We supply own-label toys to a large retail chain that reviews its range and our prices every year.
For the next range we need a folding quadcopter drone with a camera in its nose, for beginners.

1. Volume: 300,000 a year.
2. Folded by hand, with nothing taken off, it fits a tray of 140 x 90 x 55 mm. Open, it is no more than 300 mm wide over the rotor tips.
3. Take-off mass: no more than 110 g.
4. It runs on one 3.7 V rechargeable lithium cell, draws 11 W in hover and flies for 9 minutes (0.15 h) on a charge.
5. With the battery half empty it still lifts 1.2 times its own weight.
6. The arms stay open at full power and stay folded in a bag.
7. The camera gives 720p. The user sets it by hand anywhere from level to straight down, and it stays there. Standing on a floor, the drone keeps the camera at least 8 mm clear at any setting.
8. It flies from our 2.4 GHz handset, sends its picture to a phone over Wi-Fi and holds its height with the throttle released.
9. The battery comes out without tools, can't go in upside down, and charges outside the drone from our micro-USB lead.
10. If a rotor is blocked, the motors stop within half a second.
11. Our returns bench can change a blade, or a whole arm with its motor, with a small cross-head screwdriver and no soldering.
12. It is used indoors, and outdoors in calm, dry weather.

The designer's answer:

**What each rotor has to do**

I aim for 96 g, so each of the four rotors lifts 24 g in hover. Nine minutes at 11 W takes 11 x 0.15 = 1.65 Wh. A 500 mAh cell holds 1.85 Wh; a 400 mAh cell holds 1.48 Wh and would stop after 8.1 minutes. The 500 mAh pouch measures 8 x 20 x 40 mm, and a trunk 30 mm wide goes round it.

Power favours large, slow rotors. At 104 mm diameter I estimate 6,900 rpm and 1.9 mN·m each in hover. Halving the diameter doubles the ideal lifting power, and 11 W doesn't allow that.

**Folding four arms into the tray**

The rotors stand 160 mm apart across and 124 mm apart along, so front and rear discs clear each other by 20 mm. The arms are 63 and 65 mm long from hinge to rotor, and the hinges are only 77 mm apart along the body. Folded, front and rear arms must overlap.

On one level they would lie side by side. The outer arm, 9.6 mm wide, would have to pass the inner arm's 15 mm pod, so its centre would lie 15 + 15 + 4.8 = 35 mm out. Its folded blade reaches 13 mm further, which makes about 96 mm in all, and the tray is 90 mm wide. So I use two levels: front pods start 28.2 mm above the floor, rear pods 6.4 mm. The front arms fold back 110.8° and the rear arms forward 104°, one above the other. The rear hubs pass 1.1 mm under the front arms.

A rigid 104 mm rotor would overhang the tray, so each blade swings on its own post and lies along the arm. In flight the spin flings it straight.

**A motor lying in the arm**

Direct drive fails first. A 7 x 20 mm coreless motor gives 0.724 mN·m an ampere above 0.1 A, so 1.9 mN·m would take 2.7 A. Four motors would empty the cell in under five minutes.

An upright motor with a spur stage fails on height. Can and pinion take 22.2 mm, two walls 2.2 mm and the hub 3.8 mm. Two levels make 56 mm before any floor clearance.

So the motor lies along the arm, and a 9-tooth pinion drives a 38-tooth crown gear at module 0.3, 4.22 : 1. The gear's teeth end at 6.0 mm radius inside a pod of about 6.3 mm; 42 teeth would need 6.6 mm.

- Hover needs 1.9 / (4.22 x 0.9) = 0.50 mN·m at the motor, which is 0.8 A. I estimate 2.8 V for it.
- With 3.7 V on the board I expect 8,800 rpm, and 24 x (8,800/6,900)² = 39 g a rotor.
- At the 2 A limit the rotor gets 0.724 x 1.9 x 4.22 x 0.9 = 5.2 mN·m.

The rotor shaft runs in two oil-filled bronze bushes. Lift passes from hub to shaft head, gear and shim, and into the lower bush. The shim is chosen from 0.1 to 0.3 mm and sets the mesh. A blow from above goes into the upper bush and not into the motor. Holes in cap and pod let air down to the can.

**Hinges that know two positions**

At full lift a rear root carries 0.38 N x 65 mm = 25 N·mm. If its post, 3.3 mm thick at the tip and cored for a screw, took all of that, it would see about 7 MPa, and ABS yields at about 40 MPa. Each post runs from the upper shell through the arm into a socket of the lower shell, and a screw from below closes it.

A plain friction hinge would hold the arm anywhere, half open included. I want two definite places, so an acetal spring clicks into a notch for open and another for folded. It should let go at about 30 mN·m, against 5.2 mN·m of rotor reaction. Solid stops in the lower shell set the open angle. A rubber ring over each root takes up the 0.2 mm of end play, so the arm doesn't rattle.

**Standing and looking**

Two legs fold beside the front arms. Their forked heads click over ridges in the arm covers, down and up. The drone stands on these and on two feet under the rear of the belly.

The camera barrel closes round two fixed axles. Squeezed rubber rings hold its tilt, and stops end it at 0° and 90°. The flat cable's slack hangs behind the barrel.

**Battery and electronics**

The battery slides in at the tail and is held by two squeeze latches. Case, lid and keel stand 12.25 mm high, and the mouth is 11.4 mm. Only the right way up does the keel find its notch in the sill. The charging socket is in the case's side, so it can be reached only when the battery is out. The model has its opening, but not yet the socket.

The flight board carries controller, radio, barometer and four motor MOSFETs, each with a current shunt. Of these, only the barometer is drawn so far. Foam over the barometer keeps the rotors' wash out. A blocked motor would draw about 5 A; the controller holds it to 2 A and stops all four after 0.3 s. The Wi-Fi board, camera module, cell, motors, connectors, bushes and screws are bought.

Each motor's two 0.8 mm leads run inside the arm, pass the hinge post in a 1.3 mm gap and end in a keyed plug.

**Making 300,000 a year**

All plastic pieces are injection moulded. Shells, arms and covers are ABS, with walls of 1.0 to 1.1 mm and about 1° of draft on the outside. The pinion and hubs are PA6, the crown gear and detent springs acetal, and the blades PP, which bends in a knock. The notches differ in hand, so there are four arm mouldings; the rear cover is symmetrical and serves both sides. At 1.2 million a year the rotor shafts are cold headed, then hardened and ground where they run.

**Building and mending it**

Each arm is finished first: bushes, shaft with gear and shim, cap, hub, motor, cover, blades. A 0.1 mm feeler on the upper bush sets the hub's end float. The upper shell lies on its back and takes nose, front spring, flight board, rings and arms. The lower shell comes with camera, Wi-Fi board and rear spring already in it, and six screws close the body.

A blade comes off with the two screws of its hub plate. An arm comes off after the battery, the six body screws and one plug.

**Check against the brief**

1. 300,000 a year: not shown. The processes suit it, but tool capacity and unit cost still have to be worked out.
2. Size: met. Folded 125 x 78 x 50 mm, for a tray of 140 x 90 x 55 mm; open 264 mm across, with 300 mm allowed.
3. Mass: open. I aim for 96 g against 110 g; the pieces' masses have to be added up.
4. 11 W and 9 minutes: to be tested. Motors take 4 x 0.8 x 2.8 = 9.0 W and video 0.9 W, which leaves 1.1 W for the rest. Nine minutes uses 89 % of the cell.
5. Lift at half charge: to be tested. I estimate 32 g a rotor, 1.33 times the weight.
6. Arms stay put: to be tested; the detent's 30 mN·m is an estimate.
7. Camera: 720p and 0 to 90° met; floor clearance met only as drawn. The rim round the lens comes lowest at about 60° of tilt and passes 8.5 mm above the floor, against 8 mm asked. This is why the legs reach 28 mm below their pivots: the camera sits about 0.8 of the way from the belly feet to the front feet, so legs of 27 mm would lower it by 0.8 mm, to 7.7 mm. Play or moulding error that raises the front feet by 0.6 mm uses up the margin, so I must work out the tolerances and lengthen the legs if they need it. Holding its tilt is to be tested.
8. Radio, video and height hold: to be tested.
9. Battery: removal and keying met; charging is to be tested.
10. Blocked rotor: 0.3 s intended, to be tested; it depends on firmware.
11. Repairs: met, with cross-head screws and a plug, and no soldering.
12. Calm, dry use: nothing is sealed, and dry weather doesn't ask for it; flight in outdoor air is to be tested.

Trade-offs and open points:

- It stands about 1.8° nose down, because the front feet end 3.3 mm above the level of the belly feet.
- Folded, the rear blade tips come within 0.1 mm of the front pods and may rub. This stays open: the two levels need more room between them, or the blades less rise.
- In flight a rear blade clears its own arm by an estimated 2.6 mm, or about 1.9 mm at its tip when it droops. Whether a hard landing closes that gap is to be tested; if so, the arm's top must come down.
- The pinion is the one press fit that carries torque without a knurl, so its bore needs a closer tolerance than the other mouldings: 0.95 mm ± 0.03 mm. The widest bore is still 0.02 mm smaller than the motor's 1 mm shaft.

design.py (build123d, millimetres) builds the pieces and their assembly, and ends with product, the parts list, where each made piece names the folder of its shop programs. Its other words: bodies: what moves as one, the first standing still; joins: how the copies of a body hold; joints: a tree, each at 0 in the pose drawn; stops: copies that meet at the end of a range; couples: gears, screws, belts and cables; followers: pushed along until they touch; cables: drawn only; order: each copy with the way it comes from, and how far; show: about six seconds of the product at work; bends: pressed aside as the other moves; limbs: a latch, tab or flap that bends as part of its piece; yearly: how many are made in a year; spec: the ratings, loads, sizes and flows of such a product; drives: what moves each axis; balances: it walks, flies, swims or balances; tolerances: datums, sizes and fits that matter, by piece. Part 1 of 3:

FILE: design.py
"""Folding camera quadcopter. The nose points to -y and the pilot's left is +x."""
import functools
import math

from build123d import *


# Mouldings
WALL = 1.0
SKIN = 1.1  # arms, flat covers and thin rims
RIB = 0.9
DRAFT = 1.0
RIB_DRAFT = 0.6
BLEND = 1.3  # radius between the facets of the body
PLAY = 0.2  # running fits, on the diameter
FAR = 120  # beyond any piece

# Body
NOSE_Y, TAIL_Y = -62.9, 59
FLANK = 15.1  # half the trunk's width at the seam
SEAM_Z, REAR_SEAM_Z = 33, 23.1
SEAM_STEP = (21, 31.5)  # the seam falls between these y
GRILLE_X = 15.2
EYE_CORNER = (21.6, -60.9)
HEAD_X, HEAD_Y, CHEEK_Y, EAVE_END = 25.9, -42, -33.2, -10
CROWN = [(-66, 41.8, 1.8), (-50, 43.8, 3), (-34, 45.2, 4.3), (-18, 45.3, 5.4), (-2, 44.6, 7), (14, 43.2, 8), (30, 41.5, 8), (46, 39.5, 8), (62, 37.2, 8)]  # y, height, fall at CROWN_X
CROWN_X = 28
SPINE = [(5, -52), (10.5, -36), (8.5, -4), (8.5, 54)]  # raised panel on the crown
SPINE_H = 0.5
HIP = [(13, 31.7), (22.8, 37.2), (22.8, 44), (14, 58)]  # rear shoulder
HIP_TOP = 31
BELLY = [(-24, 10.4), (37, 6.4)]
CHINE_Z = 15.6
BAY_X, BAY_Y, BAY_Z = 14.9, -35.5, 31  # camera bay
HOOD = (8.7, -38.5, 21.5)  # over the way of the camera's cable: half width, front, underside
BELLY_PANEL, PANEL_H = [(7.6, -18), (7.6, -6), (9.3, 9.5), (9.3, 22)], 0.4
DRAINS, DRAIN_D = [(16.8, -57.2, 32.5), (17, -52.6, 32.5), (13.8, 32.4, 11)], 1.2  # x, y, top
SIDE_PANEL = [(-10, SEAM_Z + 1), (-9.5, 18.7), (25.5, 16.2), (31, 28), (31.2, SEAM_Z + 1)]
FOOT_AT, FOOT, FOOT_WINDOW = (10.5, 37), (4.0, 2.0), 1.8
CHEST_WINDOW = (-35.8, 21.2, 4.8, 2.8)  # y, z, length, height
CHINE_HOLE = (-13, 13.3, 3.2, 1.6)
CHINE_SLOT = (7, 12, 9, 1.6)
VENT_W, OUTLETS, INLETS = 1.3, (26, 29.5, 33, 36.5), (-6, -3, 0, 3, 6)  # y in the roof, x in the floor

# Arm hinges
FRONT_HINGE, FRONT_ARM, FRONT_SWEEP, FRONT_FOLD = (22, -37), 63, -23, 110.8
REAR_HINGE, REAR_ARM, REAR_SWEEP, REAR_FOLD = (19, 40), 65, 20, -104
FRONT_Z, REAR_Z = 28.2, 6.4  # underside of each pod
FRONT_POCKET, REAR_POCKET = (SEAM_Z, 40.2), (14.5, REAR_SEAM_Z)
END_PLAY = 0.2  # over each root, which a rubber ring holds down on its boss
ROOT_R = 3.6
POST_D, THRUST_D, HINGE_RING = 3.4, 6.2, 3.5
CORD, SQUEEZED = 1, 0.8  # rubber rings
HEAD_WALL_Y = -31  # closes the head behind the front hinges

# Arms: x runs from the rotor axis to the hinge, z from the pod's underside
ARM_W = 9.6
FRONT_ROOT = (FRONT_POCKET[0] - FRONT_Z, FRONT_POCKET[1] - END_PLAY - FRONT_Z)
REAR_ROOT = (REAR_POCKET[0] - REAR_Z, REAR_POCKET[1] - END_PLAY - REAR_Z)
FRONT_TOP = [(-10, 10.9), (8, 10.9), (38, FRONT_ROOT[1]), (70, FRONT_ROOT[1])]
FRONT_UNDER = [(-10, 0), (53, 0), (57.2, FRONT_ROOT[0]), (70, FRONT_ROOT[0])]
REAR_TOP = [(-10, 11.5), (10, 11.5), (52.5, 17.8), (56, REAR_ROOT[1]), (70, REAR_ROOT[1])]
REAR_UNDER = [(-10, 0), (16.5, 0), (53.5, 5.1), (57, REAR_ROOT[0]), (70, REAR_ROOT[0])]
POD_R, POD_H = 7.5, 12.1
BAND_R = 8.9  # the cover's rim round the pod, a full wall outside the snap tongues
REAR_TIP = (7.7, 6.5)  # the rear rim's reach, and the radius of its corners
FRONT_BAND, REAR_BAND = (1.5, 6.9), (0.5, 5.2)  # where it ends in x, and its height
FRONT_CATCHES, REAR_CATCHES = (190,), (122, 238)  # snap tongues round the pod
TONGUE_ARC, BARB, BARB_Z, BARB_PLAY = 26, 0.35, 1.3, 0.1
COVER_SCREWS, COVER_SEAT = (32, 46), 3
COVER_RAILS = (-2.2, 30, 3, 3.4)  # from x, to x, y, top
LEAD_GAP = 1.3  # way for the leads past the post
STUB_X, STUB_D, STUB_H = -5.5, 3.6, 4.2
SOLE = (-2.8, 16, 3.8, 0.6)  # under a rear motor: from x, to x, half width, height
SCORE_X, SCORE = 19.5, (0.5, 0.2)  # line down each side of a front arm: width, depth

# Legs
LEG_PIVOT, LEG_Y = (-3.7, 3.1), 6.45
LEG_W, LEG_T, LEG_DROP, LEG_LEAN, LEG_FOLD = 5.2, 3.3, 28, 10, 81
LEG_FIELD = (7, 25.8, 1.5, 0.3)  # sunk in each face: from, to, half width, depth
LEG_SLOT, LEG_SLOT_END, LEG_SLOT_H, BAND_Y = 3.4, -7.7, 5.85, 9.6
PIN_D, PIN_L, PIN_TIP = 1.5, 16, 8.8
FORK_GAP, FORK_L, FORK_SWING = 1.1, 5, 2.8  # the leg's head is a springy fork
RIDGE_H, RIDGE_TOP, RIDGE_FLANK, RIDGE_FROM = 0.28, 0.2, 40, 1.3  # on each wall of the slot, from so far above the pin; it holds with about 15 N mm

# Rotor drive
MOTOR_D, MOTOR_L, MOTOR_SHAFT, MOTOR_NOSE = 7, 20, 1, 0.5
MOTOR_X, MOTOR_Z, CRADLES, MOTOR_PLAY = 7, 6.2, (10.5, 23), (0.1, 0.2)  # play before and behind it
MOTOR_PAD, MOTOR_PAD_X = (8, 4.4, 2.4, 0.8), 12  # length, width, thickness, corner; squeezed by a third
MODULE, PINION_TEETH, GEAR_TEETH, PRESSURE, SHIFT, BACKLASH = 0.3, 9, 38, 20, 0.35, 0.05  # each gear gives this backlash
PINION_R, PINION_L = 1.72, 2.2
PINION_BORE, PINION_BAND = 0.95, 0.03  # plus or minus: the widest bore still grips the motor's plain shaft
GEAR_FACE, GEAR_TIP, GEAR_ROOT = (5.3, 6), 1.2, 1.85  # radii of the teeth; their tips and roots above the motor's axis
GEAR_HUB, GEAR_Z, GEAR_HOLES = 3.5, (5.6, 9.7), (3.5, 0.9, 5)  # holes in the web: circle, radius, count
SHIM = 0.2  # between gear and lower bush, where the lift bears; chosen from 0.1 to 0.3 to set the mesh
SHAFT_D, SHAFT_SEAT, SHAFT_TIP, SHAFT_HEAD, SHAFT_TOP = 1.47, 1.7, 1.3, (2.8, 0.6), 19.6
BUSH_D, BUSH_BORE, BUSH_L, BUSH_Z, BUSH_PROUD = 3, 1.5, 2, (GEAR_Z[1] + SHIM, 14.8), 0.2  # the upper bush stands above the cap, where a 0.1 feeler stops the hub's press
GRIP, CRUSH = 0.04, 0.1  # press fits in plastic, on the diameter: all round, and over crush ribs

# Rotors
CAP_D, CAP_TOP, SPIGOT_D, SPIGOT_H = 13.7, 16.5, 11.6, 1.5
AIR_CIRCLES, AIR_HOLE_R, AIR_HOLES = (3.6, 4.2), 0.7, 6  # through pod and cap to the motor
HOUSING_D = 5  # of the bushes
HUB_Z, HUB_W, HUB_POST = (16.9, 18, 19.7, 20.7), 4.8, 2.8  # plate, posts, top plate, top
BLADE_PIVOT, BLADE_POST, BLADE_PLAY = 5.2, 2.45, 0.1  # this end play lets a resting tip droop by 1
BLADE_Z, BLADE_EYE = (HUB_Z[1] + HUB_Z[2]) / 2, (4.7, HUB_Z[2] - HUB_Z[1] - BLADE_PLAY)
# Blade, from its pivot: x, trailing edge, leading edge, pitch, rise, thickness
BLADE = [(3.3, -1.9, 1.9, 0, 0, 1.3), (6.4, -3.3, 2.9, 14, -0.1, 1.25), (9.5, -6, 4.5, 21, -0.1, 1.2), (12.6, -7.6, 5.3, 22, 0, 1.15), (15.7, -7.5, 5.3, 21, 0.1, 1.1),
         (19.5, -6.9, 4.9, 19.5, 0.3, 1.05), (24, -6.1, 4.5, 17.5, 0.6, 1.0), (28.5, -5.2, 4.1, 16, 0.9, 0.95), (33, -4.4, 3.7, 15, 1.2, 0.9), (37.5, -3.5, 3.3, 14, 1.5, 0.85),
         (41.3, -2.8, 2.9, 13, 1.8, 0.8), (44.4, -2.1, 2.5, 12.5, 2, 0.8), (46.8, -0.6, 1.6, 12, 2.2, 0.75)]
CAMBER, AEROFOIL = 0.06, [(0, 0), (0.1, 0.62), (0.3, 0.92), (0.65, 1), (0.9, 0.78), (1, 0)]  # share of the chord from the trailing edge, share of the thickness over the land
BLADE_LAND = 0.3  # both edges run out to this
BLADE_SWING = (-124, 135)  # back to the hub, forward to its top plate
ROTOR_ANGLES = {"front left": -15, "front right": 155, "rear left": -24, "rear right": 205}  # of the outer blade

# Nose
NOSE_TOP, WING_Y, GRILLE_Y = 39.8, -55, -61.7
SLATS = (35.1, 36.9, 38.9)
EYE_AT, EYE_FRAME, LED_Y = (18.4, 36.4), (4.9, 4.4), -56.7
EYE_FLOOR, EYE_RIM, LED_D = -60.3, -60.8, 3

# Camera
CAMERA_AT = (0, -50.5, 20.7)
BARREL_X, BARREL_R, BARREL_END_R = 11.8, 7.1, 5.3
BEZEL_R, BEZEL_Y, LENS_D = 6.1, -8.1, 8.4
EAR_X, AXLE_D, BRIDGE_Z, NECK = (12, 14.3), 4, 8.5, (3, 2.5)
YOKE_SCREW = 12.5
VENT_X, VENTS, VENT_SLANT = -7.6, (1, -1.2, -3, -4.7), 25
MODULE_BASE = (4, -1, 2)  # the module's square board: half width, front and rear in y
FLAT_CABLE, CABLE_Z = (12.5, 0.3), -4.7  # tail of 24 ways at 0.5 pitch; its slot below the tilt axis
BARREL_PINS = [(-7.4, 3.6), (7.4, 3.6)]
TILT = 90

# Detent springs
FRONT_NOSE, REAR_NOSE = 165, 195  # way from the hinge to the spring's nose, which lies past the hinge so that folding lifts it out
NOTCH_R, NOTCH_FLOOR, NOTCH_FLANK, NOSE_R, PRELOAD = 2.9, 0.2, 55, 0.7, 0.5  # the floor is twice this wide; it lets go at about 30 N mm
FINGER, FINGER_L, FINGER_H, SPRING_BACK = (1.7, 1.2), 12, 3.6, 2.4  # a finger tapers from the stiff back to its nose
NOSE_RAMP = (1.2, 1.6)  # leads the nose into its notch as arm or shell is pushed home: depth, height
BAR, BAR_OFFSET = (3.6, 2), 2.8  # width and thickness of the screwed flange; from its screws to the spring's back
SPRING_INSET, FRONT_SPRING_Z, REAR_SPRING_Z = 12.5, 39.2, 17.3  # the screws stand so far inside the hinges

# Screws and what they hold
SMALL, LARGE = 1.4, 1.7
SMALL_PILOT, LARGE_PILOT, BOSS_D, COUNTERBORE_D = 0.8 * SMALL, 0.8 * LARGE, 3.2, 3.8
HEAD_SCREW, HEAD_SEAT, PIVOT_SEAT, HIP_SEAT = (20.4, -49), 31.5, 30.6, 12.6
FRONT_POST_Z, REAR_POST_Z = SEAM_Z - 1.2, REAR_POCKET[0] - 0.8  # each post is screwed down on its socket's floor
BOARD, BOARD_Z, BOARD_T = (12.5, -41, 4.2), 34.4, 1  # half width, front, rear
BOARD_SCREWS = [(x, y) for y in (-38, 1.2) for x in (9.5, -9.5)]
BOARD_CORNER, BOARD_HOLE = 1, SMALL + 0.2
BUTTON_AT, BUTTON_D, SWITCH_H, SWITCH_TAIL, BUTTON_TRAVEL = (0, -16), 6, 7, 2.25, 0.25
BUTTON_TOP, PLUNGER_D, BUTTON_FLANGE = 46.4, 3.5, (0.5, 1.4)  # the flange from the plunger's top
BAROMETER_AT, BAROMETER, PAD = (0, -37), (2.5, 2, 0.95), (5.6, 5.6, 3, 1)  # the pad's sides, thickness and corner
PAD_FRAME, PAD_WINDOW = 1.2, (3, 2.6, 0.4)  # thickness; sides and corner
MOTOR_SOCKETS = {"front left": (8, -27), "front right": (-8, -27), "rear left": (8, -8), "rear right": (-8, -8)}
LIGHT_SOCKET, VIDEO_SOCKET, POWER_PLUG = (0, -30), (0, -20), (0, 1.5)
AERIAL_AT, AERIAL_HOLE = (-4.2, -2.6), 0.7
VIDEO_AT, VIDEO_BOARD, VIDEO_SCREWS, VIDEO_INLET = (0, -11, 15), (20, 29, 1), [(7.5, -19), (-7.5, 1)], (0, 0.5)
LOCATING_RIBS = (-3, 15)
RAIL_X, RAIL_Y, RAIL_RAMP, RAIL_GAP = 6.5, 8, (39, 2.2), (46, 53)  # a rail starts at y, falls from y by so much, and leaves room for the rear spring
GUIDE_Y, GUIDE_Z = (12, 52), 31.3  # behind this the battery's side guides flare out to the mouth

# Battery
CELL, CELL_Y = (20, 40, 8), 19
CASE_X, CASE_Y, CASE_Z = 11.2, (4.5, 60.4), (23.25, 33)
CHARGER, CHARGER_Z, CHARGER_T = (10.1, 5.7, 18.5), 27.8, 0.8  # half width, front, rear
CHARGER_SCREW, CHARGER_PEG = (-7.4, 8.4), (2, 16.5)  # no metal near the cell
USB_Y, BLADE_PITCH, CHARGE_LAMP = 12, 4, (-8.5, 14.4)
PLUG_LEGS, SOCKET_LEGS = ([(s * BLADE_PITCH / 2, y) for s in (1, -1) for y in rows] for rows in ((0.3, 2.6), (7.2, 9.4)))
CELL_LEADS, LEG_HOLE = [(-0.4, 12.4), (-3.4, 12.4)], 1.1  # plus, minus
LATCH_FACE, LATCH_T, LATCH_Y, LATCH_H = 13.5, (1.4, 1.05), (45.5, 48, 62), 7.5  # thickness at root and tip; about 3 N a tab free it
LATCH_CATCH, LATCH_BARB, LATCH_SWING = 57.9, 0.55, 4.5
TAIL_OPENING = (13.55, 34.5)  # half width, top
KEEL, KEEL_NOTCH = (1.1, 1.4), (3, 2)  # width and depth; half width and depth in the sill. Upside down, the keel meets the mouth's top
CASE_LEAD = 0.6  # chamfer at the nose
WELD_RIDGE = (0.4, 0.3)  # energy director: width, height


def slope(angle):
    return math.tan(math.radians(angle))


def whole(half):
    """An outline from its half on +x."""
    return [*half, *[(-x, y) for x, y in reversed(half)]]


def polar(centre, angle, along, across=0):
    """The point so far along a line from centre at that angle, and so far to the line's left."""
    c, s = math.cos(math.radians(angle)), math.sin(math.radians(angle))
    return centre[0] + along * c - across * s, centre[1] + along * s + across * c


def level(line, x):
    """Height of a polyline at x."""
    (x0, z0), (x1, z1) = next(pair for pair in zip(line, line[1:]) if x <= pair[1][0])
    return z0 + (z1 - z0) * (x - x0) / (x1 - x0)


def shifted(points, by, closed=True):
    """A polyline moved to its left; an anticlockwise outline shrinks."""
    n, moved = len(points), []
    for k, point in enumerate(points):
        sides = [(points[i % n], points[(i + 1) % n]) for i in (k - 1, k) if closed or 0 <= i < n - 1]
        normals = [Vector(a[1] - b[1], b[0] - a[0]).normalized() for a, b in sides]
        step = (normals[0] + normals[-1]) * by / (1 + normals[0].dot(normals[-1]))
        moved.append((point[0] + step.X, point[1] + step.Y))
    return moved


def outline(points, radius=0, inset=0):
    """A polygon with rounded corners (one radius, or one for each corner), inset all round."""
    radii = list(radius) if isinstance(radius, (list, tuple)) else [radius] * len(points)
    if sum(a[0] * b[1] - b[0] * a[1] for a, b in zip(points, [*points[1:], points[0]])) < 0:
        points, radii = points[::-1], radii[::-1]
    corners = shifted(points, inset)
    with BuildSketch() as sketch:
        Polygon(*corners, align=None)
        for k, r in enumerate(radii):
            a, b, c = (Vector(corners[(k + i) % len(corners)]) for i in (-1, 0, 1))
            if r:
                fillet(sketch.vertices().sort_by_distance(b)[0], r - math.copysign(1, (b - a).cross(c - b).Z) * inset)
    return sketch.face()


def tapered(points, z0, z1, radius=0, draft=DRAFT, inset=0, at=None):
    """A prism from z0 to z1 that narrows toward z1; it has the outline's size at z0, or at the height given."""
    at, way = z0 if at is None else at, math.copysign(1, z1 - z0)
    ends = [Pos(0, 0, z) * outline(points, radius, inset + (z - at) * way * slope(draft)) for z in (z0, z1)]
    return Solid.make_loft([end.outer_wire() for end in ends], ruled=True)


def corners(x0, x1, y0, y1):
    return [(x0, y0), (x1, y0), (x1, y1), (x0, y1)]


def rib(x0, x1, y0, y1, root, tip, radius=0, draft=RIB_DRAFT):
    """A drafted block that has these sizes at its tip."""
    return tapered(corners(x0, x1, y0, y1), root, tip, radius, draft, at=tip)


def peg(at, d, root, tip, draft=RIB_DRAFT):
    """A drafted boss, or the pin of a hole, of diameter d at its tip."""
    plane = Plane((*at, root), x_dir=(1, 0, 0), z_dir=(0, 0, tip - root))
    if not draft:
        return Solid.make_cylinder(d / 2, abs(tip - root), plane)
    return Solid.make_cone(d / 2 + abs(tip - root) * slope(draft), d / 2, abs(tip - root), plane)


def pilot(at, d, mouth, floor):
    """A cored hole with a lead-in."""
    way = math.copysign(1, floor - mouth)
    return peg(at, d - abs(floor - mouth) * slope(RIB_DRAFT), mouth, floor).fuse(peg(at, d - 0.4, mouth, mouth + 0.5 * way, 40))


def ribbed_seat(d, mouth, floor):
    """A seat in plastic for a plain round part: a bore of the part's own size with four flat crush ribs."""
    half = (d - CRUSH) / 2
    return peg((0, 0), d, mouth, floor, 0) & rib(-half, half, -half, half, mouth, floor, draft=0)


def both(*shapes):
    """Each shape and its mirror image on the other side of the body."""
    return [twin for shape in shapes for twin in (shape, shape.mirror(Plane.YZ))]


def slab(profile, plane, radius=0):
    """A profile drawn right through, square to its plane."""
    return Solid.extrude(plane.offset(-FAR) * outline(profile, radius), plane.z_dir * 2 * FAR)


def under(line, plane=Plane.XZ, radius=0):
    """All that lies below a polyline."""
    return slab([*line, (line[-1][0], -FAR), (line[0][0], -FAR)], plane, [0, *[radius] * (len(line) - 2), 0, 0, 0])


def facetted(facets, centre, wall=0):
    """A convex body with blended edges, inset by wall. Each facet on +x is three points; it is mirrored to -x."""
    core = Solid.make_box(2 * FAR, 2 * FAR, 2 * FAR, Plane((-FAR, -FAR, -FAR)))
    for points in facets:
        a, b, c = map(Vector, points)
        normal = (b - a).cross(c - a).normalized()
        normal *= math.copysign(1, normal.dot(a - Vector(centre)))
        for side in (1, -1) if abs(normal.X) > 1e-6 else (1,):
            core = core.split(Plane((side * a.X, a.Y, a.Z), z_dir=(side * normal.X, normal.Y, normal.Z)).offset(-BLEND), Keep.BOTTOM)
    return core.offset_3d(None, BLEND - wall)


def across(a, b):
    """A facet that runs across the body through two points (y, z)."""
    return (0, *a), (10, *a), (0, *b)


def upright(a, b, z, lean=DRAFT):
    """A facet through two points (x, y) at height z, taken anticlockwise, that draws in below by lean."""
    return (*a, z), (*b, z), (*shifted([a, b], 10 * slope(lean), False)[0], z - 10)


# The skin of the body

SEAM = [(-FAR, SEAM_Z), (SEAM_STEP[0], SEAM_Z), (SEAM_STEP[1], REAR_SEAM_Z), (FAR, REAR_SEAM_Z)]
HEAD = [(GRILLE_X, NOSE_Y), EYE_CORNER, (HEAD_X, HEAD_Y)]
LID = across((0, SEAM_Z + 4), (1, SEAM_Z + 4))
TRUNK_FACETS = [
    LID, upright((FLANK, 0), (FLANK, 1), SEAM_Z), upright((1, TAIL_Y + 0.3), (0, TAIL_Y + 0.3), SEAM_Z),
    ((14.8, -20, CHINE_Z), (14.8, 30, CHINE_Z), (12.4, -20, 10.2)),
    across(*BELLY), across((45, 5.9), (TAIL_Y, 13)), across(BELLY[0], (-30, 16)), upright((0, -30), (1, -30), SEAM_Z)]
CHEST_FACETS = [
    LID, upright((18.2, -32), (14.4, -7), SEAM_Z), upright((16.6, -39.8), (18.2, -32), SEAM_Z), upright((0, -39.8), (1, -39.8), SEAM_Z),
    across((-39.5, 19), (-28.5, 10.9)), ((17.9, -32, CHINE_Z), (14.1, -7, CHINE_Z), (14.8, -29, 11)),
    across((-28.5, 10.9), (0, 10.9)), upright((1, -7), (0, -7), SEAM_Z)]
CHEEK_FACETS = [
    LID, upright((0, NOSE_Y), HEAD[0], SEAM_Z), upright(HEAD[0], HEAD[1], SEAM_Z), upright(HEAD[1], HEAD[2], SEAM_Z),
    upright(HEAD[2], (HEAD_X, CHEEK_Y), SEAM_Z), upright((1, CHEEK_Y), (0, CHEEK_Y), SEAM_Z),
    across((NOSE_Y, 31.7), (-39.5, 26.6)), ((25.8, -33, 29.6), (21.5, -33, 25), (25.8, -43, 31.3))]
GUSSET_FACETS = [
    across((0, 30), (1, 30)), ((24.4, -33.5, 28.2), (17.6, -33.5, 19.5), (18.6, -39.2, 26.5)),
    upright((1, CHEEK_Y - 0.3), (0, CHEEK_Y - 0.3), SEAM_Z), upright((0, -39.2), (1, -39.2), SEAM_Z), across((0, 21), (1, 21))]
HIP_FACETS = [
    LID, *[upright(a, b, REAR_SEAM_Z) for a, b in zip(HIP, HIP[1:])], upright((1, 57), (0, 57), SEAM_Z),
    ((22.6, 37, 13.6), (22.6, 44, 13.6), (18.6, 40, 8.3)), ((18.6, 37, 8.3), (18.6, 44, 8.3), (13, 40, 6.6)),
    across((30, 7.1), (44, 6.3)), across((44, 6.3), (57, 13))]
HIP_CAP_FACETS = [
    across((0, 18), (1, 18)), *[upright(a, b, REAR_SEAM_Z, -lean) for a, b, lean in zip(HIP, HIP[1:], (2, 8, 6))], upright((1, 57), (0, 57), SEAM_Z),
    ((22, 37, HIP_TOP), (15, 37, HIP_TOP + 0.8), (15, 57, HIP_TOP - 0.8))]


@functools.cache
def crown(drop=0):
    """All that lies under the body's arched top, lowered by drop."""
    sections = []
    for y, z, fall in CROWN:
        left, right = Vector(-CROWN_X, y, z - fall - drop), Vector(CROWN_X, y, z - fall - drop)
        sides = Wire.make_polygon([right, (CROWN_X, y, 0), (-CROWN_X, y, 0), left], close=False)
        sections.append(Wire([Edge.make_three_point_arc(left, (0, y, z - drop), right), *sides.edges()]))
    return Solid.make_loft(sections)


@functools.cache
def upper_skin():
    plan = whole([*HEAD, (HEAD_X, CHEEK_Y), (FLANK, EAVE_END), (FLANK, TAIL_Y)])
    radii = [8, BLEND + 0.2, 8, 5, 12, 1.6]
    with BuildPart() as skin:
        add(tapered(plan, 20, 50, radii + radii[::-1], at=SEAM_Z))
        add(crown(), mode=Mode.INTERSECT)
        fillet(skin.faces().sort_by(Axis.Z)[-1].edges(), 0.9)
        add(tapered(whole(SPINE), 36.5, 50, 5, 12, at=44) & crown(-SPINE_H))
        add(facetted(HIP_CAP_FACETS, (0, 45, 25)))
    return skin.part


def camera_bay(grow=0):
    half, front, low = HOOD
    hood = tapered(corners(-half, half, front, BAY_Y + 6), BAY_Z + 4, low + grow, 1.8, inset=1.4 * grow, at=low)
    return tapered(corners(-BAY_X, BAY_X, -80, BAY_Y), 5, BAY_Z + grow, 3, inset=-grow, at=BAY_Z) - hood


def belly(drop):
    """All that lies under the belly's slope, lowered by drop."""
    return under([(y, z - drop) for y, z in BELLY], Plane.YZ)


@functools.cache
def lower_skin(wall=0):
    """The lower body, or with wall the room inside it."""
    with BuildPart() as skin:
        add(facetted(CHEEK_FACETS, (0, -45, 33), wall))
        add(facetted(CHEST_FACETS, (0, -25, 25), wall))
        if not wall:
            add(facetted(GUSSET_FACETS, (0, -36, 26)))
        add(camera_bay(wall), mode=Mode.SUBTRACT)
        add(facetted(TRUNK_FACETS, (0, 10, 25), wall))
        add(facetted(HIP_FACETS, (0, 45, 20), wall))
        if not wall:
            proud = FLANK + 0.4
            add(slab(SIDE_PANEL, Plane.YZ, [0, 1.5, 1.5, 0, 0]) & tapered(corners(-proud, proud, -20, 40), SEAM_Z + 2, 10, at=SEAM_Z))
            add(tapered(whole(BELLY_PANEL), 11, 6, 2, 10, at=9) & belly(-WALL / 2) - belly(PANEL_H))
    return skin.part


def arm_bar(length, top, underside, wall=0):
    """An arm without its pod, or with wall the channel inside it."""
    half, root = ARM_W / 2, ROOT_R + underside[-1][1] * slope(DRAFT)
    end = length - 2.7 + wall if wall else length + root
    plan = [(0, -half), (length - 22, -half), (length - 8, -root), (end, -root), (end, root), (length - 8, root), (length - 22, half), (0, half)]
    with BuildPart() as bar:
        if wall:
            add(tapered(plan, -1, 20, inset=wall, at=0))
            add(under(shifted(top, -wall, False)), mode=Mode.INTERSECT)
        else:
            add(tapered(plan, -1, 20, [0, 30, 30, root - 0.1, root - 0.1, 30, 30, 0], at=0))
            add(under(top, radius=3), mode=Mode.INTERSECT)
            add(under(underside, radius=1.5), mode=Mode.SUBTRACT)
            for way, radius in ((1, 0.9), (-1, 0.6)):
                flats = [f for f in bar.faces() if way * f.normal_at().Z > 0.5]
                sides = [e for f in bar.faces() if abs(f.normal_at().Z - slope(DRAFT)) < 0.005 and f.center().X > 1 for e in f.edges()]
                fillet([e for f in flats for e in f.edges() if e in sides], radius)
    return bar.part


# Body


def spring_plan(hinge, nose):
    """Centre of a detent spring's free nose, and the place of its left screw."""
    seated = NOTCH_R + (NOSE_R / math.cos(math.radians(NOTCH_FLANK)) - NOTCH_FLOOR) / slope(NOTCH_FLANK)
    centre = polar(hinge, nose, seated - PRELOAD)
    return centre, (hinge[0] - SPRING_INSET, centre[1] + math.copysign(FINGER_L - BAR_OFFSET, hinge[1]))


FRONT_BAR, REAR_BAR = spring_plan(FRONT_HINGE, FRONT_NOSE)[1], spring_plan(REAR_HINGE, REAR_NOSE)[1]
STOP_GAP = ROOT_R + 0.03
CABLE_WAY = FLAT_CABLE[0] / 2 + 0.4  # half the width of its slots
FRONT_RING_SEAT, REAR_RING_SEAT = (pocket[1] - END_PLAY + SQUEEZED for pocket in (FRONT_POCKET, REAR_POCKET))


def front_pocket():
    """The room in which a front arm swings. Its front side is the open arm's stop; folded, the pod lies against the side panel."""
    opened, folded = FRONT_SWEEP, FRONT_SWEEP + FRONT_FOLD
    rib_end = polar(FRONT_HINGE, folded, HEAD_WALL_Y - FRONT_HINGE[1], STOP_GAP + 0.3)[0], HEAD_WALL_Y
    plan = [polar(FRONT_HINGE, opened, 0, -STOP_GAP), polar(FRONT_HINGE, opened, 14, -STOP_GAP), (34, 0), (FLANK + 0.1, 0), (FLANK + 0.1, HEAD_WALL_Y), rib_end, polar(FRONT_HINGE, folded, 0, STOP_GAP + 0.3)]
    return tapered(plan, SEAM_Z - 1, FRONT_POCKET[1], at=SEAM_Z)


def cheek_wall(outside, inside, root, tip):
    """A strip along the side of the head, from so far outside its skin to so far inside."""
    side = [HEAD[1], HEAD[2]]
    return tapered([*shifted(side, -outside, False), *shifted(side, inside, False)[::-1]], root, tip, at=SEAM_Z)


def cheek_seam(play=0):
    """All that lies under the seam where it climbs from the nose insert to the top of the front arm."""
    return slab([(WING_Y, SEAM_Z - 2), (WING_Y, SEAM_Z + play), (HEAD_Y, FRONT_POCKET[1] + play), (HEAD_Y + 1, FRONT_POCKET[1] + play), (HEAD_Y + 1, SEAM_Z - 2)], Plane.YZ)


def cheek_openings():
    return both(cheek_wall(3, 1.5, SEAM_Z - 1, 42) & cheek_seam())


def cheek():
    """The lower shell's wall under that seam. Its rear edge is the open arm's stop."""
    behind = [polar(FRONT_HINGE, FRONT_SWEEP, along, across) for along, across in ((0, -STOP_GAP), (14, -STOP_GAP), (14, 3), (0, 3))]
    return (cheek_wall(0, 1.3, SEAM_Z, 42) & cheek_seam(-0.05)) - tapered(behind, 43, SEAM_Z - 1, draft=0.5, at=SEAM_Z)


def rear_pocket():
    opened, folded = REAR_SWEEP, REAR_SWEEP + REAR_FOLD
    plan = [polar(REAR_HINGE, opened, 0, STOP_GAP), polar(REAR_HINGE, folded, 0, -STOP_GAP), polar(REAR_HINGE, folded, 12, -STOP_GAP), (34, 28), polar(REAR_HINGE, opened, 14, STOP_GAP)]
    return tapered(plan, REAR_POCKET[1] + 1, REAR_POCKET[0], at=REAR_POCKET[0])


def nose_opening():
    return tapered(corners(-30, 30, -FAR, WING_Y), SEAM_Z - 1, NOSE_TOP, at=SEAM_Z)


def tail_opening():
    return rib(-TAIL_OPENING[0], TAIL_OPENING[0], TAIL_Y - 3, FAR, REAR_SEAM_Z - 1, TAIL_OPENING[1])


def roof_holes():
    # The button's hole, and air outlets over the battery
    return [peg(BUTTON_AT, BUTTON_D + 0.3, 43, 48), *[rib(-4.5, 4.5, y, y + VENT_W, 36, 46, 0.5) for y in OUTLETS]]


@functools.cache
def upper_room():
    plan = whole([*HEAD, (HEAD_X, -36), (24.2, HEAD_WALL_Y), (FLANK, HEAD_WALL_Y), (FLANK, TAIL_Y)])
    radii = [8, BLEND + 0.2, 8, 0, 0, 0, 0]  # square at the tail, where the battery's latches catch
    with BuildPart() as room:
        add(tapered(plan, 16, 50, radii + radii[::-1], inset=WALL, at=SEAM_Z) & crown(WALL + 0.1))
        add(tapered(whole(SPINE), 36.4, 50, 5, 12, inset=WALL + 1.5, at=44) & crown(WALL + 0.1 - SPINE_H))
        add(facetted(HIP_CAP_FACETS, (0, 45, 25), WALL))
    return room.part


@functools.cache
def make_upper_shell():
    top = 48
    with BuildPart() as inside:
        add([peg(at, BOSS_D, top, BOARD_Z + BOARD_T) for at in BOARD_SCREWS])
        add(both(peg(FRONT_BAR, BOSS_D, top, FRONT_SPRING_Z), peg(HEAD_SCREW, 3.5, top, SEAM_Z)))
        guide = [(CASE_X + 0.2, GUIDE_Y[0]), (CASE_X + 0.2, GUIDE_Y[1]), (TAIL_OPENING[0] + 0.15, TAIL_Y - 0.8)]
        back = [(FLANK - 0.75, TAIL_Y - 0.9), (FLANK - 0.75, TAIL_Y - 2.2), *[(x + SKIN, y) for x, y in guide[1::-1]]]
        add(both(tapered(guide + back, top, GUIDE_Z, draft=RIB_DRAFT, at=GUIDE_Z), rib(6, 6 + SKIN, 10, TAIL_Y - 0.7, top, TAIL_OPENING[1])))  # battery guides
        add(both(rib(GRILLE_X - 0.7 - SKIN, GRILLE_X - 0.7, -60.4, -58, top, 37.5)))  # locate the nose insert
        add(crown(WALL / 2), mode=Mode.INTERSECT)
    with BuildPart() as shell:
        add(upper_skin())
        add(rib(-8, 8, TAIL_Y - 0.6, TAIL_Y + 0.4, SEAM_Z, TAIL_OPENING[1] + 1.2, 0.3))  # lip over the battery
        add(upper_room(), mode=Mode.SUBTRACT)
        add(under(SEAM, Plane.YZ), mode=Mode.SUBTRACT)
        add([*both(front_pocket()), nose_opening(), tail_opening(), *roof_holes()], mode=Mode.SUBTRACT)
        add(cheek_openings(), mode=Mode.SUBTRACT)
        add(both(tapered([(FLANK + 1.3, -29.8), (22.4, -29.8), (FLANK + 1.3, -17)], FRONT_POCKET[1] - 1, top, 0.6, at=42) & crown(WALL + 0.2)), mode=Mode.SUBTRACT)  # cores the eave
        add(inside.part)
        # Pivot posts, and the pads round them that the rubber rings lie on
        x, y = FRONT_HINGE
        add(both(rib(x - 4.5, x + 3.3, y - 4, y + 4, top, FRONT_RING_SEAT, 1.5) & crown(WALL / 2)))
        add(both(peg(FRONT_HINGE, POST_D - 0.1, FRONT_RING_SEAT, FRONT_POST_Z, 0.5)))
        x, y = REAR_HINGE
        add(both(rib(x - 2.8, x + 5, y - 6, y + 2.8, top, REAR_RING_SEAT, 2) & facetted(HIP_CAP_FACETS, (0, 45, 25), WALL / 2)))
        add(both(peg(REAR_HINGE, POST_D - 0.1, REAR_RING_SEAT, REAR_POST_Z, 0.5)))
        add([pilot(at, SMALL_PILOT, BOARD_Z + BOARD_T, 41.8) for at in BOARD_SCREWS], mode=Mode.SUBTRACT)
        add(both(pilot(FRONT_BAR, SMALL_PILOT, FRONT_SPRING_Z, 42.8), pilot(HEAD_SCREW, LARGE_PILOT, SEAM_Z, 41),
                 pilot(REAR_HINGE, LARGE_PILOT, REAR_POST_Z, 27), pilot(FRONT_HINGE, LARGE_PILOT, FRONT_POST_Z, 41.3)), mode=Mode.SUBTRACT)
    return shell.part


def feet():
    x, y = FOOT_AT
    return both(rib(x - FOOT[0] / 2, x + FOOT[0] / 2, y - FOOT[1] / 2, y + FOOT[1] / 2, 12, 0, 0.6, 3.5) - facetted(HIP_FACETS, (0, 45, 20), WALL / 2) - facetted(TRUNK_FACETS, (0, 10, 25), WALL / 2))


def foot_windows():
    x, y = FOOT_AT
    return both(rib(x - FOOT_WINDOW / 2, x + FOOT_WINDOW / 2, y - 1.7, y + 1.7, 13, 1.2))


def shell_counterbores():
    """The shell screws' counterbores, and the small holes in cheeks and hips."""
    return both(peg(HEAD_SCREW, COUNTERBORE_D, 24, HEAD_SEAT), peg(FRONT_HINGE, COUNTERBORE_D, 21, PIVOT_SEAT), peg(REAR_HINGE, COUNTERBORE_D, 5, HIP_SEAT),
                *[peg((x, y), DRAIN_D, z - 5, z) for x, y, z in DRAINS])


def side_windows():
    """In the left flank: a recess in the chest, a hole and a slot in the chine."""
    windows = []
    for (y, z, length, height), radius, x in ((CHEST_WINDOW, 0.5, 16.3), (CHINE_HOLE, 0.7, 11.5), (CHINE_SLOT, 0.7, 10.5)):
        windows.append(Plane.YZ * rib(y - length / 2, y + length / 2, z - height / 2, z + height / 2, 45, x, radius))
    y, z = CHEST_WINDOW[:2]
    windows[0] -= Plane.YZ * rib(y - 0.6, y + 0.6, z - 0.7, z + 0.7, 16, 16.8, 0.3)  # the nib in the recess
    return windows


def rail():
    """Carries the battery from the sill inward, and leads a nose that dips back up."""
    top, (ramp_y, fall), (start, end) = CASE_Z[0] - 0.05, RAIL_RAMP, RAIL_GAP
    profile = [(0, top), (ramp_y, top), (start, top - fall), (start + 0.1, REAR_SPRING_Z), (end - 0.1, REAR_SPRING_Z), (end, top), (FAR, top)]
    return rib(RAIL_X - SKIN / 2, RAIL_X + SKIN / 2, RAIL_Y, TAIL_Y, 5, top + 0.1, draft=0.5) & under(profile, Plane.YZ)


@functools.cache
def make_lower_shell():
    with BuildPart() as inside:
        add(both(peg(HEAD_SCREW, 5.8, 24, SEAM_Z), peg(FRONT_HINGE, THRUST_D, 22, SEAM_Z), peg(REAR_HINGE, THRUST_D, 5, REAR_POCKET[0])))
        add(both(rib(FRONT_HINGE[0] + 1, 28, FRONT_HINGE[1] - 2.7, CHEEK_Y, 22, SEAM_Z)))  # ties the front boss to the cheek
        add(both(peg(REAR_BAR, BOSS_D, 5, REAR_SPRING_Z)))
        add([peg(at, BOSS_D, 5, VIDEO_AT[2]) for at in VIDEO_SCREWS])
        add(both(rail(), cheek_wall(-0.4, 1.3, 24, SEAM_Z)))
        add(both(*[rib(FLANK - 2.2, FLANK + 1, y, y + 1.3, 5, SEAM_Z, draft=0.5) for y in LOCATING_RIBS]))
        add(both(rib(FLANK - 1.7, 17, 26, 36, 5, SEAM_Z, draft=0.5)))  # stops a folded rear arm
        add(both(rib(BAY_X + 0.2, 19, -40, -32.3, 10, 24)))  # behind the chest's recess
        add(lower_skin(WALL / 2), mode=Mode.INTERSECT)
    with BuildPart() as shell:
        add(lower_skin())
        add(lower_skin(WALL), mode=Mode.SUBTRACT)
        add(inside.part)
        add(under(SEAM, Plane.YZ), mode=Mode.INTERSECT)
        add(both(*[rib(FLANK - 2.2, FLANK - WALL - 0.12, y, y + 1.3, SEAM_Z, SEAM_Z + 1.2, draft=0) for y in LOCATING_RIBS]))
        add([*feet(), *both(cheek())])
        add([*both(rear_pocket()), *foot_windows(), *shell_counterbores(), *both(*side_windows())], mode=Mode.SUBTRACT)
        add(both(peg(FRONT_HINGE, POST_D + 0.05, SEAM_Z, FRONT_POST_Z), peg(REAR_HINGE, POST_D + 0.05, REAR_POCKET[0], REAR_POST_Z)), mode=Mode.SUBTRACT)  # sockets of the posts
        add(both(peg(HEAD_SCREW, LARGE + 0.2, SEAM_Z, HEAD_SEAT, 0), peg(FRONT_HINGE, LARGE + 0.2, SEAM_Z, PIVOT_SEAT, 0), peg(REAR_HINGE, LARGE + 0.2, REAR_POCKET[0], HIP_SEAT, 0),
                 peg((YOKE_SCREW, CAMERA_AT[1]), SMALL + 0.2, SEAM_Z, BAY_Z, 0)), mode=Mode.SUBTRACT)
        add([*both(pilot(REAR_BAR, SMALL_PILOT, REAR_SPRING_Z, 12.5)), *[pilot(at, SMALL_PILOT, VIDEO_AT[2], 11.2) for at in VIDEO_SCREWS]], mode=Mode.SUBTRACT)
        add([rib(x - VENT_W / 2, x + VENT_W / 2, -16, -2, 12, 7, 0.5) for x in INLETS], mode=Mode.SUBTRACT)  # air inlets
        add(rib(-CABLE_WAY, CABLE_WAY, HOOD[1] + 1.6, BAY_Y, HOOD[2] + 2, HOOD[2] - 1), mode=Mode.SUBTRACT)  # the camera's cable goes up into the hood
        add(rib(-KEEL_NOTCH[0], KEEL_NOTCH[0], TAIL_Y - 2, TAIL_Y + 1, SEAM_Z, REAR_SEAM_Z - KEEL_NOTCH[1], draft=3), mode=Mode.SUBTRACT)  # for the battery's keel
        add(peg((0, CAMERA_AT[1]), 3.4, SEAM_Z, BAY_Z - 0.1), mode=Mode.SUBTRACT)  # clears the gate of the yoke
        add(rib(-9.2, 9.2, GRILLE_Y - 0.1, GRILLE_Y + 1.3, SEAM_Z + 1, SEAM_Z - 0.6), mode=Mode.SUBTRACT)  # seat of the nose insert
    return shell.part


ALONG_Y = Plane(origin=(0, 0, 0), x_dir=(1, 0, 0), z_dir=(0, -1, 0))  # its x and y are the body's x and z; its z is -y


def nose_hollows():
    # Behind the grille and behind the eyes
    return [ALONG_Y * rib(0.6 - GRILLE_X, GRILLE_X - 0.6, 0, 70, 50, -GRILLE_Y - WALL), ALONG_Y * rib(-21.3, 21.3, 0, 70, 50, -LED_Y + 1, draft=8)]


def led_seats():
    return both(ALONG_Y * peg(EYE_AT, LED_D + 0.05, 56, -EYE_RIM, 0.5))


def make_nose_insert():
    plan = whole([*HEAD, (HEAD_X, 0)])
    radii = [8, BLEND + 0.2, 0, 0]
    low, high, back = SEAM_Z + 0.1, NOSE_TOP - 0.1, GRILLE_Y + WALL
    with BuildPart() as nose:
        add(ALONG_Y * tapered(corners(-30, 30, low, high), -WING_Y + 0.2, 70, draft=RIB_DRAFT))
        add(tapered(plan, 30, 42, radii + radii[::-1], 0), mode=Mode.INTERSECT)
        add(ALONG_Y * rib(0.6 - GRILLE_X, GRILLE_X - 0.6, 30, 42, 70, -GRILLE_Y, draft=3), mode=Mode.SUBTRACT)
        add(nose_hollows(), mode=Mode.SUBTRACT)
        add([ALONG_Y * rib(-GRILLE_X, GRILLE_X, z - 0.25, z + 0.25, -GRILLE_Y, 0.7 - GRILLE_Y, draft=18) for z in SLATS])
        add(ALONG_Y * rib(-9, 9, SEAM_Z - 0.5, NOSE_TOP + 0.8, -back, -GRILLE_Y, draft=0))  # tongues behind brow and lip
        x, z = EYE_AT
        add(both(ALONG_Y * rib(x - EYE_FRAME[0] / 2, x + EYE_FRAME[0] / 2, z - EYE_FRAME[1] / 2, z + EYE_FRAME[1] / 2, 64, -EYE_FLOOR, 1)), mode=Mode.SUBTRACT)
        add(both(ALONG_Y * peg(EYE_AT, 4, -EYE_FLOOR, -EYE_RIM, 10)))
        add(led_seats(), mode=Mode.SUBTRACT)
    return nose.part


def make_power_button():
    """Stands on the switch's plunger at z = 0."""
    top = BUTTON_TOP - BOARD_Z - BOARD_T - SWITCH_H
    with BuildPart() as button:
        add(peg((0, 0), BUTTON_D - 0.1, BUTTON_FLANGE[1], top, DRAFT))
        fillet(button.edges().sort_by(Axis.Z)[-1], 0.6)
        add([peg((0, 0), BUTTON_D + 1.6, *BUTTON_FLANGE, 0), peg((0, 0), 5.4, BUTTON_FLANGE[0], -1.8, DRAFT)])
        add([ribbed_seat(PLUNGER_D, -1.8, 0), peg((0, 0), 2.6, 0, top - 1.2, DRAFT)], mode=Mode.SUBTRACT)
        add(peg((0, 0), 3.2, -1.8, -1.4, 35), mode=Mode.SUBTRACT)
    return button.part


def detent_spring(hinge, nose):
    """A U with a nose on each finger and a flange inside its back; it lies on z = 0, with the fingers along -y."""
    (x, _), (screw, _) = spring_plan(hinge, nose)
    face, tip = hinge[0] - ROOT_R - 0.3, BAR_OFFSET - FINGER_L
    inside, back = BAR_OFFSET - SPRING_BACK / 2, BAR_OFFSET + SPRING_BACK / 2
    reach, (depth, height) = x + NOSE_R, NOSE_RAMP
    with BuildPart() as spring:
        add(tapered(whole([(screw + 1.7, -BAR[0] / 2), (face - 3, BAR_OFFSET)]), 0, BAR[1], [1.5, 0, 0, 1.5], 0))
        half = [(face, back), (face, tip - 1), (face - FINGER[1], tip - 1), (face - FINGER[0], inside)]
        radii = [1.5 + FINGER[0], 0, 0, 1.5]
        add(tapered(whole(half), 0, FINGER_H, radii + radii[::-1], RIB_DRAFT))
        add(both(tapered(corners(face - 0.6, reach, tip - NOSE_R, tip + NOSE_R), 0, FINGER_H, [0, NOSE_R - 0.01, NOSE_R - 0.01, 0], RIB_DRAFT)))
        add(both(slab([(reach, FINGER_H - height), (reach + 1, FINGER_H), (reach - 2 * depth, FINGER_H + height)], Plane.XZ)), mode=Mode.SUBTRACT)
        with Locations((screw, 0, BAR[1]), (-screw, 0, BAR[1])):
            Hole(SMALL / 2 + 0.05)
    return spring.part


def make_front_detent_spring():
    return detent_spring(FRONT_HINGE, FRONT_NOSE)


def make_rear_detent_spring():
    return detent_spring(REAR_HINGE, REAR_NOSE)


# Arms. Each is drawn as the left one

FRONT = dict(length=FRONT_ARM, top=FRONT_TOP, underside=FRONT_UNDER, band=FRONT_BAND, catches=FRONT_CATCHES)
REAR = dict(length=REAR_ARM, top=REAR_TOP, underside=REAR_UNDER, band=REAR_BAND, catches=REAR_CATCHES)
MOTOR_AXIS = Plane((MOTOR_X, 0, MOTOR_Z), x_dir=(0, 0, 1), z_dir=(-1, 0, 0))  # on the motor's face; z along its shaft, x up
LEG_WALL = LEG_Y - LEG_SLOT / 2  # outer face of the wall beside the leg
LEG_RELIEF = 5.9  # the pod's skirt is cut away up to here for the folded leg


def arm_seam(underside):
    return shifted(underside, SKIN, False)


def pod(wall=0):
    return Solid.make_cone(POD_R - wall, POD_R - wall - (POD_H - wall) * slope(DRAFT), POD_H - wall)


def sector(profile, middle, arc):
    """A profile (radius, z) swept about the rotor axis."""
    with BuildPart() as part:
        with BuildSketch(Plane.XZ):
            Polygon(*profile, align=None)
        revolve(axis=Axis.Z, revolution_arc=arc)
    return part.part.rotate(Axis.Z, middle - arc / 2)


def tongue(angle, band_h):
    face = lambda z: POD_R - z * slope(DRAFT) - 0.01
    top = band_h + 0.3
    return sector([(face(top) - 0.98, top), (face(0) - 0.98, 0.15), (face(0) - 0.15, 0.15), (POD_R + BARB, WALL), (POD_R + BARB, BARB_Z),
                   (face(BARB_Z), BARB_Z), (face(top), top)], angle, TONGUE_ARC)


def catch_slot(angle):
    inner, outer = POD_R - RIB - 0.8, POD_R + BARB + BARB_PLAY
    return sector([(inner, -1), (outer, -1), (outer, BARB_Z + BARB_PLAY), (inner, BARB_Z + BARB_PLAY)], angle, TONGUE_ARC + 4)


def skirt_cuts(band, leg):
    """What the cover's rim takes of the pod."""
    cuts = [rib(-12, band[0], -12, 12, -1, band[1], draft=DRAFT)]
    return cuts + [rib(-12, LEG_RELIEF, 0, 12, -1, band[1], draft=DRAFT)] * leg


@functools.cache
def arm_skin(front):
    kind = FRONT if front else REAR
    with BuildPart() as skin:
        add(pod())
        fillet(skin.edges().sort_by(Axis.Z)[0], 0.6)
        chamfer(skin.edges().sort_by(Axis.Z)[-1], 0.3)
        add(arm_bar(kind["length"], kind["top"], kind["underside"]))
    return skin.part


def motor_room():
    return MOTOR_AXIS * peg((0, 0), MOTOR_D, 0, -MOTOR_L, 0)


def boss_top(underside, x):
    return level(underside, x) + COVER_SEAT + WALL


def lead_gap(front):
    # Way for the leads under the root
    length, root = (FRONT_ARM, FRONT_ROOT[0]) if front else (REAR_ARM, REAR_ROOT[0])
    return rib(length - 2.9, FAR, -6, 6, root, root + SKIN + LEAD_GAP)


def notch(hinge, angle, top, bottom):
    mouth = NOTCH_FLOOR + 1.3 * slope(NOTCH_FLANK)
    plan = [(NOTCH_R, NOTCH_FLOOR), (NOTCH_R, -NOTCH_FLOOR), (NOTCH_R + 1.3, -mouth), (NOTCH_R + 1.3, mouth)]
    return tapered([polar(hinge, angle, *corner) for corner in plan], top, bottom, draft=0.5, at=bottom)

def open_notch(front):
    """The way from the hinge to the notch that holds the arm open."""
    return (FRONT_NOSE - FRONT_SWEEP if front else REAR_NOSE - REAR_SWEEP) - 180


def root_cuts(front):
    # Bore for the post, a notch for open and one for folded
    length, (low, top), fold = (FRONT_ARM, FRONT_ROOT, FRONT_FOLD) if front else (REAR_ARM, REAR_ROOT, REAR_FOLD)
    hinge, bottom = (length, 0), low + SKIN + LEAD_GAP
    bore = peg(hinge, POST_D + PLAY - 0.05, top + 1, bottom, 0.5).fuse(peg(hinge, POST_D + 0.1, top + 0.2, top - 0.4, 30))
    return [bore, *[notch(hinge, open_notch(front) - turn, top + 1, bottom) for turn in (0, fold)]]


def scores(front):
    x, (width, depth) = SCORE_X, SCORE
    groove = tapered(corners(x - width / 2, x + width / 2, ARM_W / 2 - depth, ARM_W), 14, SKIN, at=SKIN)
    return [groove, groove.mirror(Plane.XZ)] * front


@functools.cache
def arm(front):
    length, top, underside, band, catches = (FRONT if front else REAR).values()
    with BuildPart() as inside:
        add([rib(x - SKIN / 2, x + SKIN / 2, -5, 5, 20, MOTOR_Z + 1.4) for x in CRADLES])
        add(motor_room(), mode=Mode.SUBTRACT)
        stop = MOTOR_X + MOTOR_L + MOTOR_PLAY[1]
        add(rib(stop, stop + SKIN, -5, 5, 20, MOTOR_Z + 1.6))
        add([peg((x, 0), 3, 20, boss_top(underside, x)) for x in COVER_SCREWS])
        add(arm_bar(length, top, underside, WALL / 2), mode=Mode.INTERSECT)
    with BuildPart() as part:
        add(arm_skin(front))
        add([under(arm_seam(underside)), pod(WALL), arm_bar(length, top, underside, SKIN), *skirt_cuts(band, front)], mode=Mode.SUBTRACT)
        add([inside.part, *[tongue(angle, band[1]) for angle in catches]])
        # Spigot of the cap and housing of the bushes
        add(peg((0, 0), SPIGOT_D, POD_H, POD_H + SPIGOT_H, 0) - peg((0, 0), SPIGOT_D - 2 * SKIN, POD_H, POD_H + SPIGOT_H, 0))
        chamfer(part.edges().filter_by(GeomType.CIRCLE).filter_by(lambda e: abs(e.radius - SPIGOT_D / 2) < 0.01).sort_by(Axis.Z)[-1], 0.3)
        mouths = BUSH_Z[0] + BUSH_PROUD, BUSH_Z[1] + BUSH_L - BUSH_PROUD  # shim and hub thrust on bronze only
        add([peg((0, 0), HOUSING_D, POD_H - 0.5, z) for z in mouths])
        add([ribbed_seat(BUSH_D, z, z + BUSH_L) for z in BUSH_Z] + [peg((0, 0), 2.1, *BUSH_Z, 0)], mode=Mode.SUBTRACT)
        add([peg((0, 0), BUSH_D - 0.2, z, z + way * 0.35, 35) for z, way in zip(mouths, (1, -1))], mode=Mode.SUBTRACT)
        add([pilot((x, 0), SMALL_PILOT, boss_top(underside, x), level(top, x) - SKIN - 0.05) for x in COVER_SCREWS], mode=Mode.SUBTRACT)
        add([lead_gap(front), *root_cuts(front), *scores(front)], mode=Mode.SUBTRACT)
        with Locations((0, 0, POD_H)):
            with PolarLocations(AIR_CIRCLES[0], AIR_HOLES // 2, 60):
                Hole(AIR_HOLE_R, WALL)
    return part.part


def ridge(start, end, grow=0):
    """The leg's detent ridge along y, about the pivot, on the slot's wall at +z; grown, its groove in the leg."""
    top = LEG_SLOT / 2 - RIDGE_H - grow
    section = [(RIDGE_TOP / 2, top), (RIDGE_TOP / 2 + 0.5 / slope(RIDGE_FLANK), top + 0.5)]
    return Solid.extrude(Plane.XZ.offset(-start) * outline(whole(section)), (0, end - start, 0))


def leg_slot():
    pivot = Location((LEG_PIVOT[0], LEG_Y, LEG_PIVOT[1]), (90, 0, 0))
    ridges = [pivot * Rot(0, turn, 0) * ridge(RIDGE_FROM, 4) for turn in (0, 180)]
    return tapered(corners(LEG_SLOT_END, 12, LEG_WALL, LEG_WALL + LEG_SLOT), -1, LEG_SLOT_H, draft=0.5, at=LEG_PIVOT[1]) - ridges


def pin_hole():
    """With a lead-in where the pin enters the rim."""
    return ALONG_Y * peg(LEG_PIVOT, PIN_D - GRIP, 25, -PIN_TIP, 0).fuse(peg(LEG_PIVOT, PIN_D + 0.4, 25, 7.9, 0), peg(LEG_PIVOT, PIN_D - GRIP, 7.9, 7.3, 20.1))


def cover_counterbores(underside):
    return [peg((x, 0), BOSS_D, -1, level(underside, x) + COVER_SEAT) for x in COVER_SCREWS]


@functools.cache
def cover(front):
    length, top, underside, (band_x, band_h), catches = (FRONT if front else REAR).values()
    tip, side, radii = (BAND_R + 0.05, BAND_Y, [BAND_R - 0.1, 0, 0, 2]) if front else (REAR_TIP[0], BAND_R, [REAR_TIP[1], 0, 0, REAR_TIP[1]])
    start, end, rail_y, rail_top = COVER_RAILS
    with BuildPart() as rim:
        add(tapered(corners(-tip, band_x - 0.05, -BAND_R, side), 0, band_h, radii, at=SKIN))
        ends = rim.edges().filter_by(lambda e: e.center().X < band_x - 0.5 and abs(e.tangent_at().Z) < 0.1)
        chamfer(ends.group_by(Axis.Z)[-1], 0.35)
        fillet(rim.edges().filter_by(lambda e: e.center().X < band_x - 0.5 and e.center().Z < 0.01), 0.3)
        flat = (-12, 12, LEG_WALL - SKIN - 0.05, 12) if front else (-12, SKIN + 0.1 - tip, -12, 12)  # the wall beside the leg, or at the tip
        add(peg((0, 0), 2 * POD_R + 0.04, band_h + 1, SKIN) - rib(*flat, 0, band_h + 2, draft=0.5), mode=Mode.SUBTRACT)
    with BuildPart() as inside:
        # A frame of ribs stiffens the cover under the motor's pad
        add([rib(start, end, y - SKIN / 2, y + SKIN / 2, 0, rail_top) for y in (rail_y, -rail_y)])
        add(rib(end - SKIN - 0.3, end - 0.3, -rail_y, rail_y, 0, rail_top))
        stop = MOTOR_X - MOTOR_PLAY[0]
        add(rib(stop - SKIN, stop, -rail_y, rail_y, 0, MOTOR_Z - 2.1))
        if front:
            add(rib(start + 0.3, LEG_RELIEF - 0.4, rail_y, LEG_WALL - 0.5, 0, rail_top))
            x, z = LEG_PIVOT
            add(rib(x - 1.8, x + 1.8, -12, -rail_y, 0, z + 1.8) & peg((0, 0), 2 * POD_R + 1, 0, band_h, 0))  # takes the grooves of the leg's pin
        add([peg((x, 0), 5.1, 0, boss_top(underside, x)) for x in COVER_SCREWS])
        add(under(shifted(underside, WALL / 2, False)), mode=Mode.SUBTRACT)
    with BuildPart() as part:
        add(arm_skin(front) & under(arm_seam(underside)))
        add([rim.part, inside.part])
        if front:
            add(rib(0, LEG_RELIEF - 0.1, LEG_WALL - SKIN, LEG_WALL + 0.3, SKIN, band_h, draft=0.5))
            add([leg_slot(), pin_hole(), rib(band_x - 0.05, 12, LEG_WALL - 0.02, 12, band_h + 1, LEG_SLOT_H - 0.5, draft=0)], mode=Mode.SUBTRACT)
        else:
            add(peg((STUB_X, 0), STUB_D, WALL / 2, -STUB_H, 2))
            fillet(part.edges().sort_by(Axis.Z)[0], 0.6)
            add(rib(SOLE[0], SOLE[1], -SOLE[2], SOLE[2], 0.2, -SOLE[3], 1, 20))
            # The spring's nose comes up through the root as the body is closed, on either side
            add([notch((length, 0), side * open_notch(False), REAR_ROOT[0] + 2, REAR_ROOT[0] - 1) for side in (1, -1)], mode=Mode.SUBTRACT)
            add(peg((STUB_X, 0), STUB_D - 2 * WALL, SKIN, SKIN - STUB_H), mode=Mode.SUBTRACT)
        add([*[catch_slot(angle) for angle in catches], *cover_counterbores(underside)], mode=Mode.SUBTRACT)
        add([peg((x, 0), SMALL + 0.2, 0, 12, 0) for x in COVER_SCREWS] + [peg((length, 0), POST_D + PLAY, 0, 20, 0)], mode=Mode.SUBTRACT)
    return part.part


def mirrored(piece):
    with BuildPart() as part:
        mirror(piece, about=Plane.XZ)
    return part.part


def make_front_left_arm():
    return arm(True)


def make_front_right_arm():
    return mirrored(arm(True))


def make_rear_left_arm():
    return arm(False)


def make_rear_right_arm():
    return mirrored(arm(False))


def make_front_left_cover():
    return cover(True)


def make_front_right_cover():
    return mirrored(cover(True))


def make_rear_cover():
    return cover(False)


def fork_slit():
    return ALONG_Y * rib(-5, 5, -FORK_GAP / 2, FORK_GAP / 2, -16, FORK_L, draft=0.5)


def make_leg():
    """About its pivot, which is z; it hangs toward -y and folds toward +x."""
    r, way = LEG_W / 2, LEG_LEAN - 90
    roof = LEG_SLOT_H - LEG_PIVOT[1] - 0.02
    sides = [polar((0, 0), way, (LEG_DROP + across * math.sin(math.radians(LEG_LEAN))) / math.cos(math.radians(LEG_LEAN)), across) for across in (-r, r)]
    start, end, half, depth = LEG_FIELD
    with BuildPart() as leg:
        with BuildSketch() as shape:
            Circle(r)
            add(outline([polar((0, 0), way, 0, -r), *sides, polar((0, 0), way, 0, r)], [0, 1, 1, 0]))
        extrude(shape.sketch, LEG_T / 2, both=True)
        chamfer(leg.edges().filter_by(Plane.XY), 0.35)
        add(tapered([(-2.3, 0), (0, 1.5), (-1, roof), (-2.75, roof), (-2.75, 1.5)], -1.4, 1.4, draft=0))  # heel, the stop when it is down
        field = [polar((0, 0), way, *corner) for corner in corners(start, end, -half, half)]
        add([tapered(field, s * LEG_T, s * (LEG_T / 2 - depth), 0.6, 5, at=s * LEG_T / 2) for s in (1, -1)], mode=Mode.SUBTRACT)
        # The fork's prongs spring over the cover's ridges into one groove when it is down, and into another when folded
        add([Rot(0, 0, -turn) * Rot(0, face, 0) * ridge(RIDGE_FROM - 0.2, 4, 0.01) for turn in (0, LEG_FOLD) for face in (0, 180)], mode=Mode.SUBTRACT)
        add([fork_slit(), peg((0, 0), PIN_D + 0.1, -2, 2, 0)], mode=Mode.SUBTRACT)
    return leg.part


def make_motor_cap():
    with BuildPart() as cap:
        add(peg((0, 0), CAP_D - 0.1, POD_H, CAP_TOP, DRAFT))
        fillet(cap.edges().sort_by(Axis.Z)[-1], 1.4)
        chamfer(cap.edges().sort_by(Axis.Z)[0], 0.3)
        add([peg((0, 0), SPIGOT_D + 0.05, POD_H, POD_H + SPIGOT_H + 0.1, 0), peg((0, 0), SPIGOT_D - 0.1, POD_H, CAP_TOP - WALL), peg((0, 0), HOUSING_D + 0.3, POD_H, CAP_TOP, 0)], mode=Mode.SUBTRACT)
        with Locations((0, 0, CAP_TOP)):
            with PolarLocations(AIR_CIRCLES[1], AIR_HOLES):
                Hole(AIR_HOLE_R)
    return cap.part
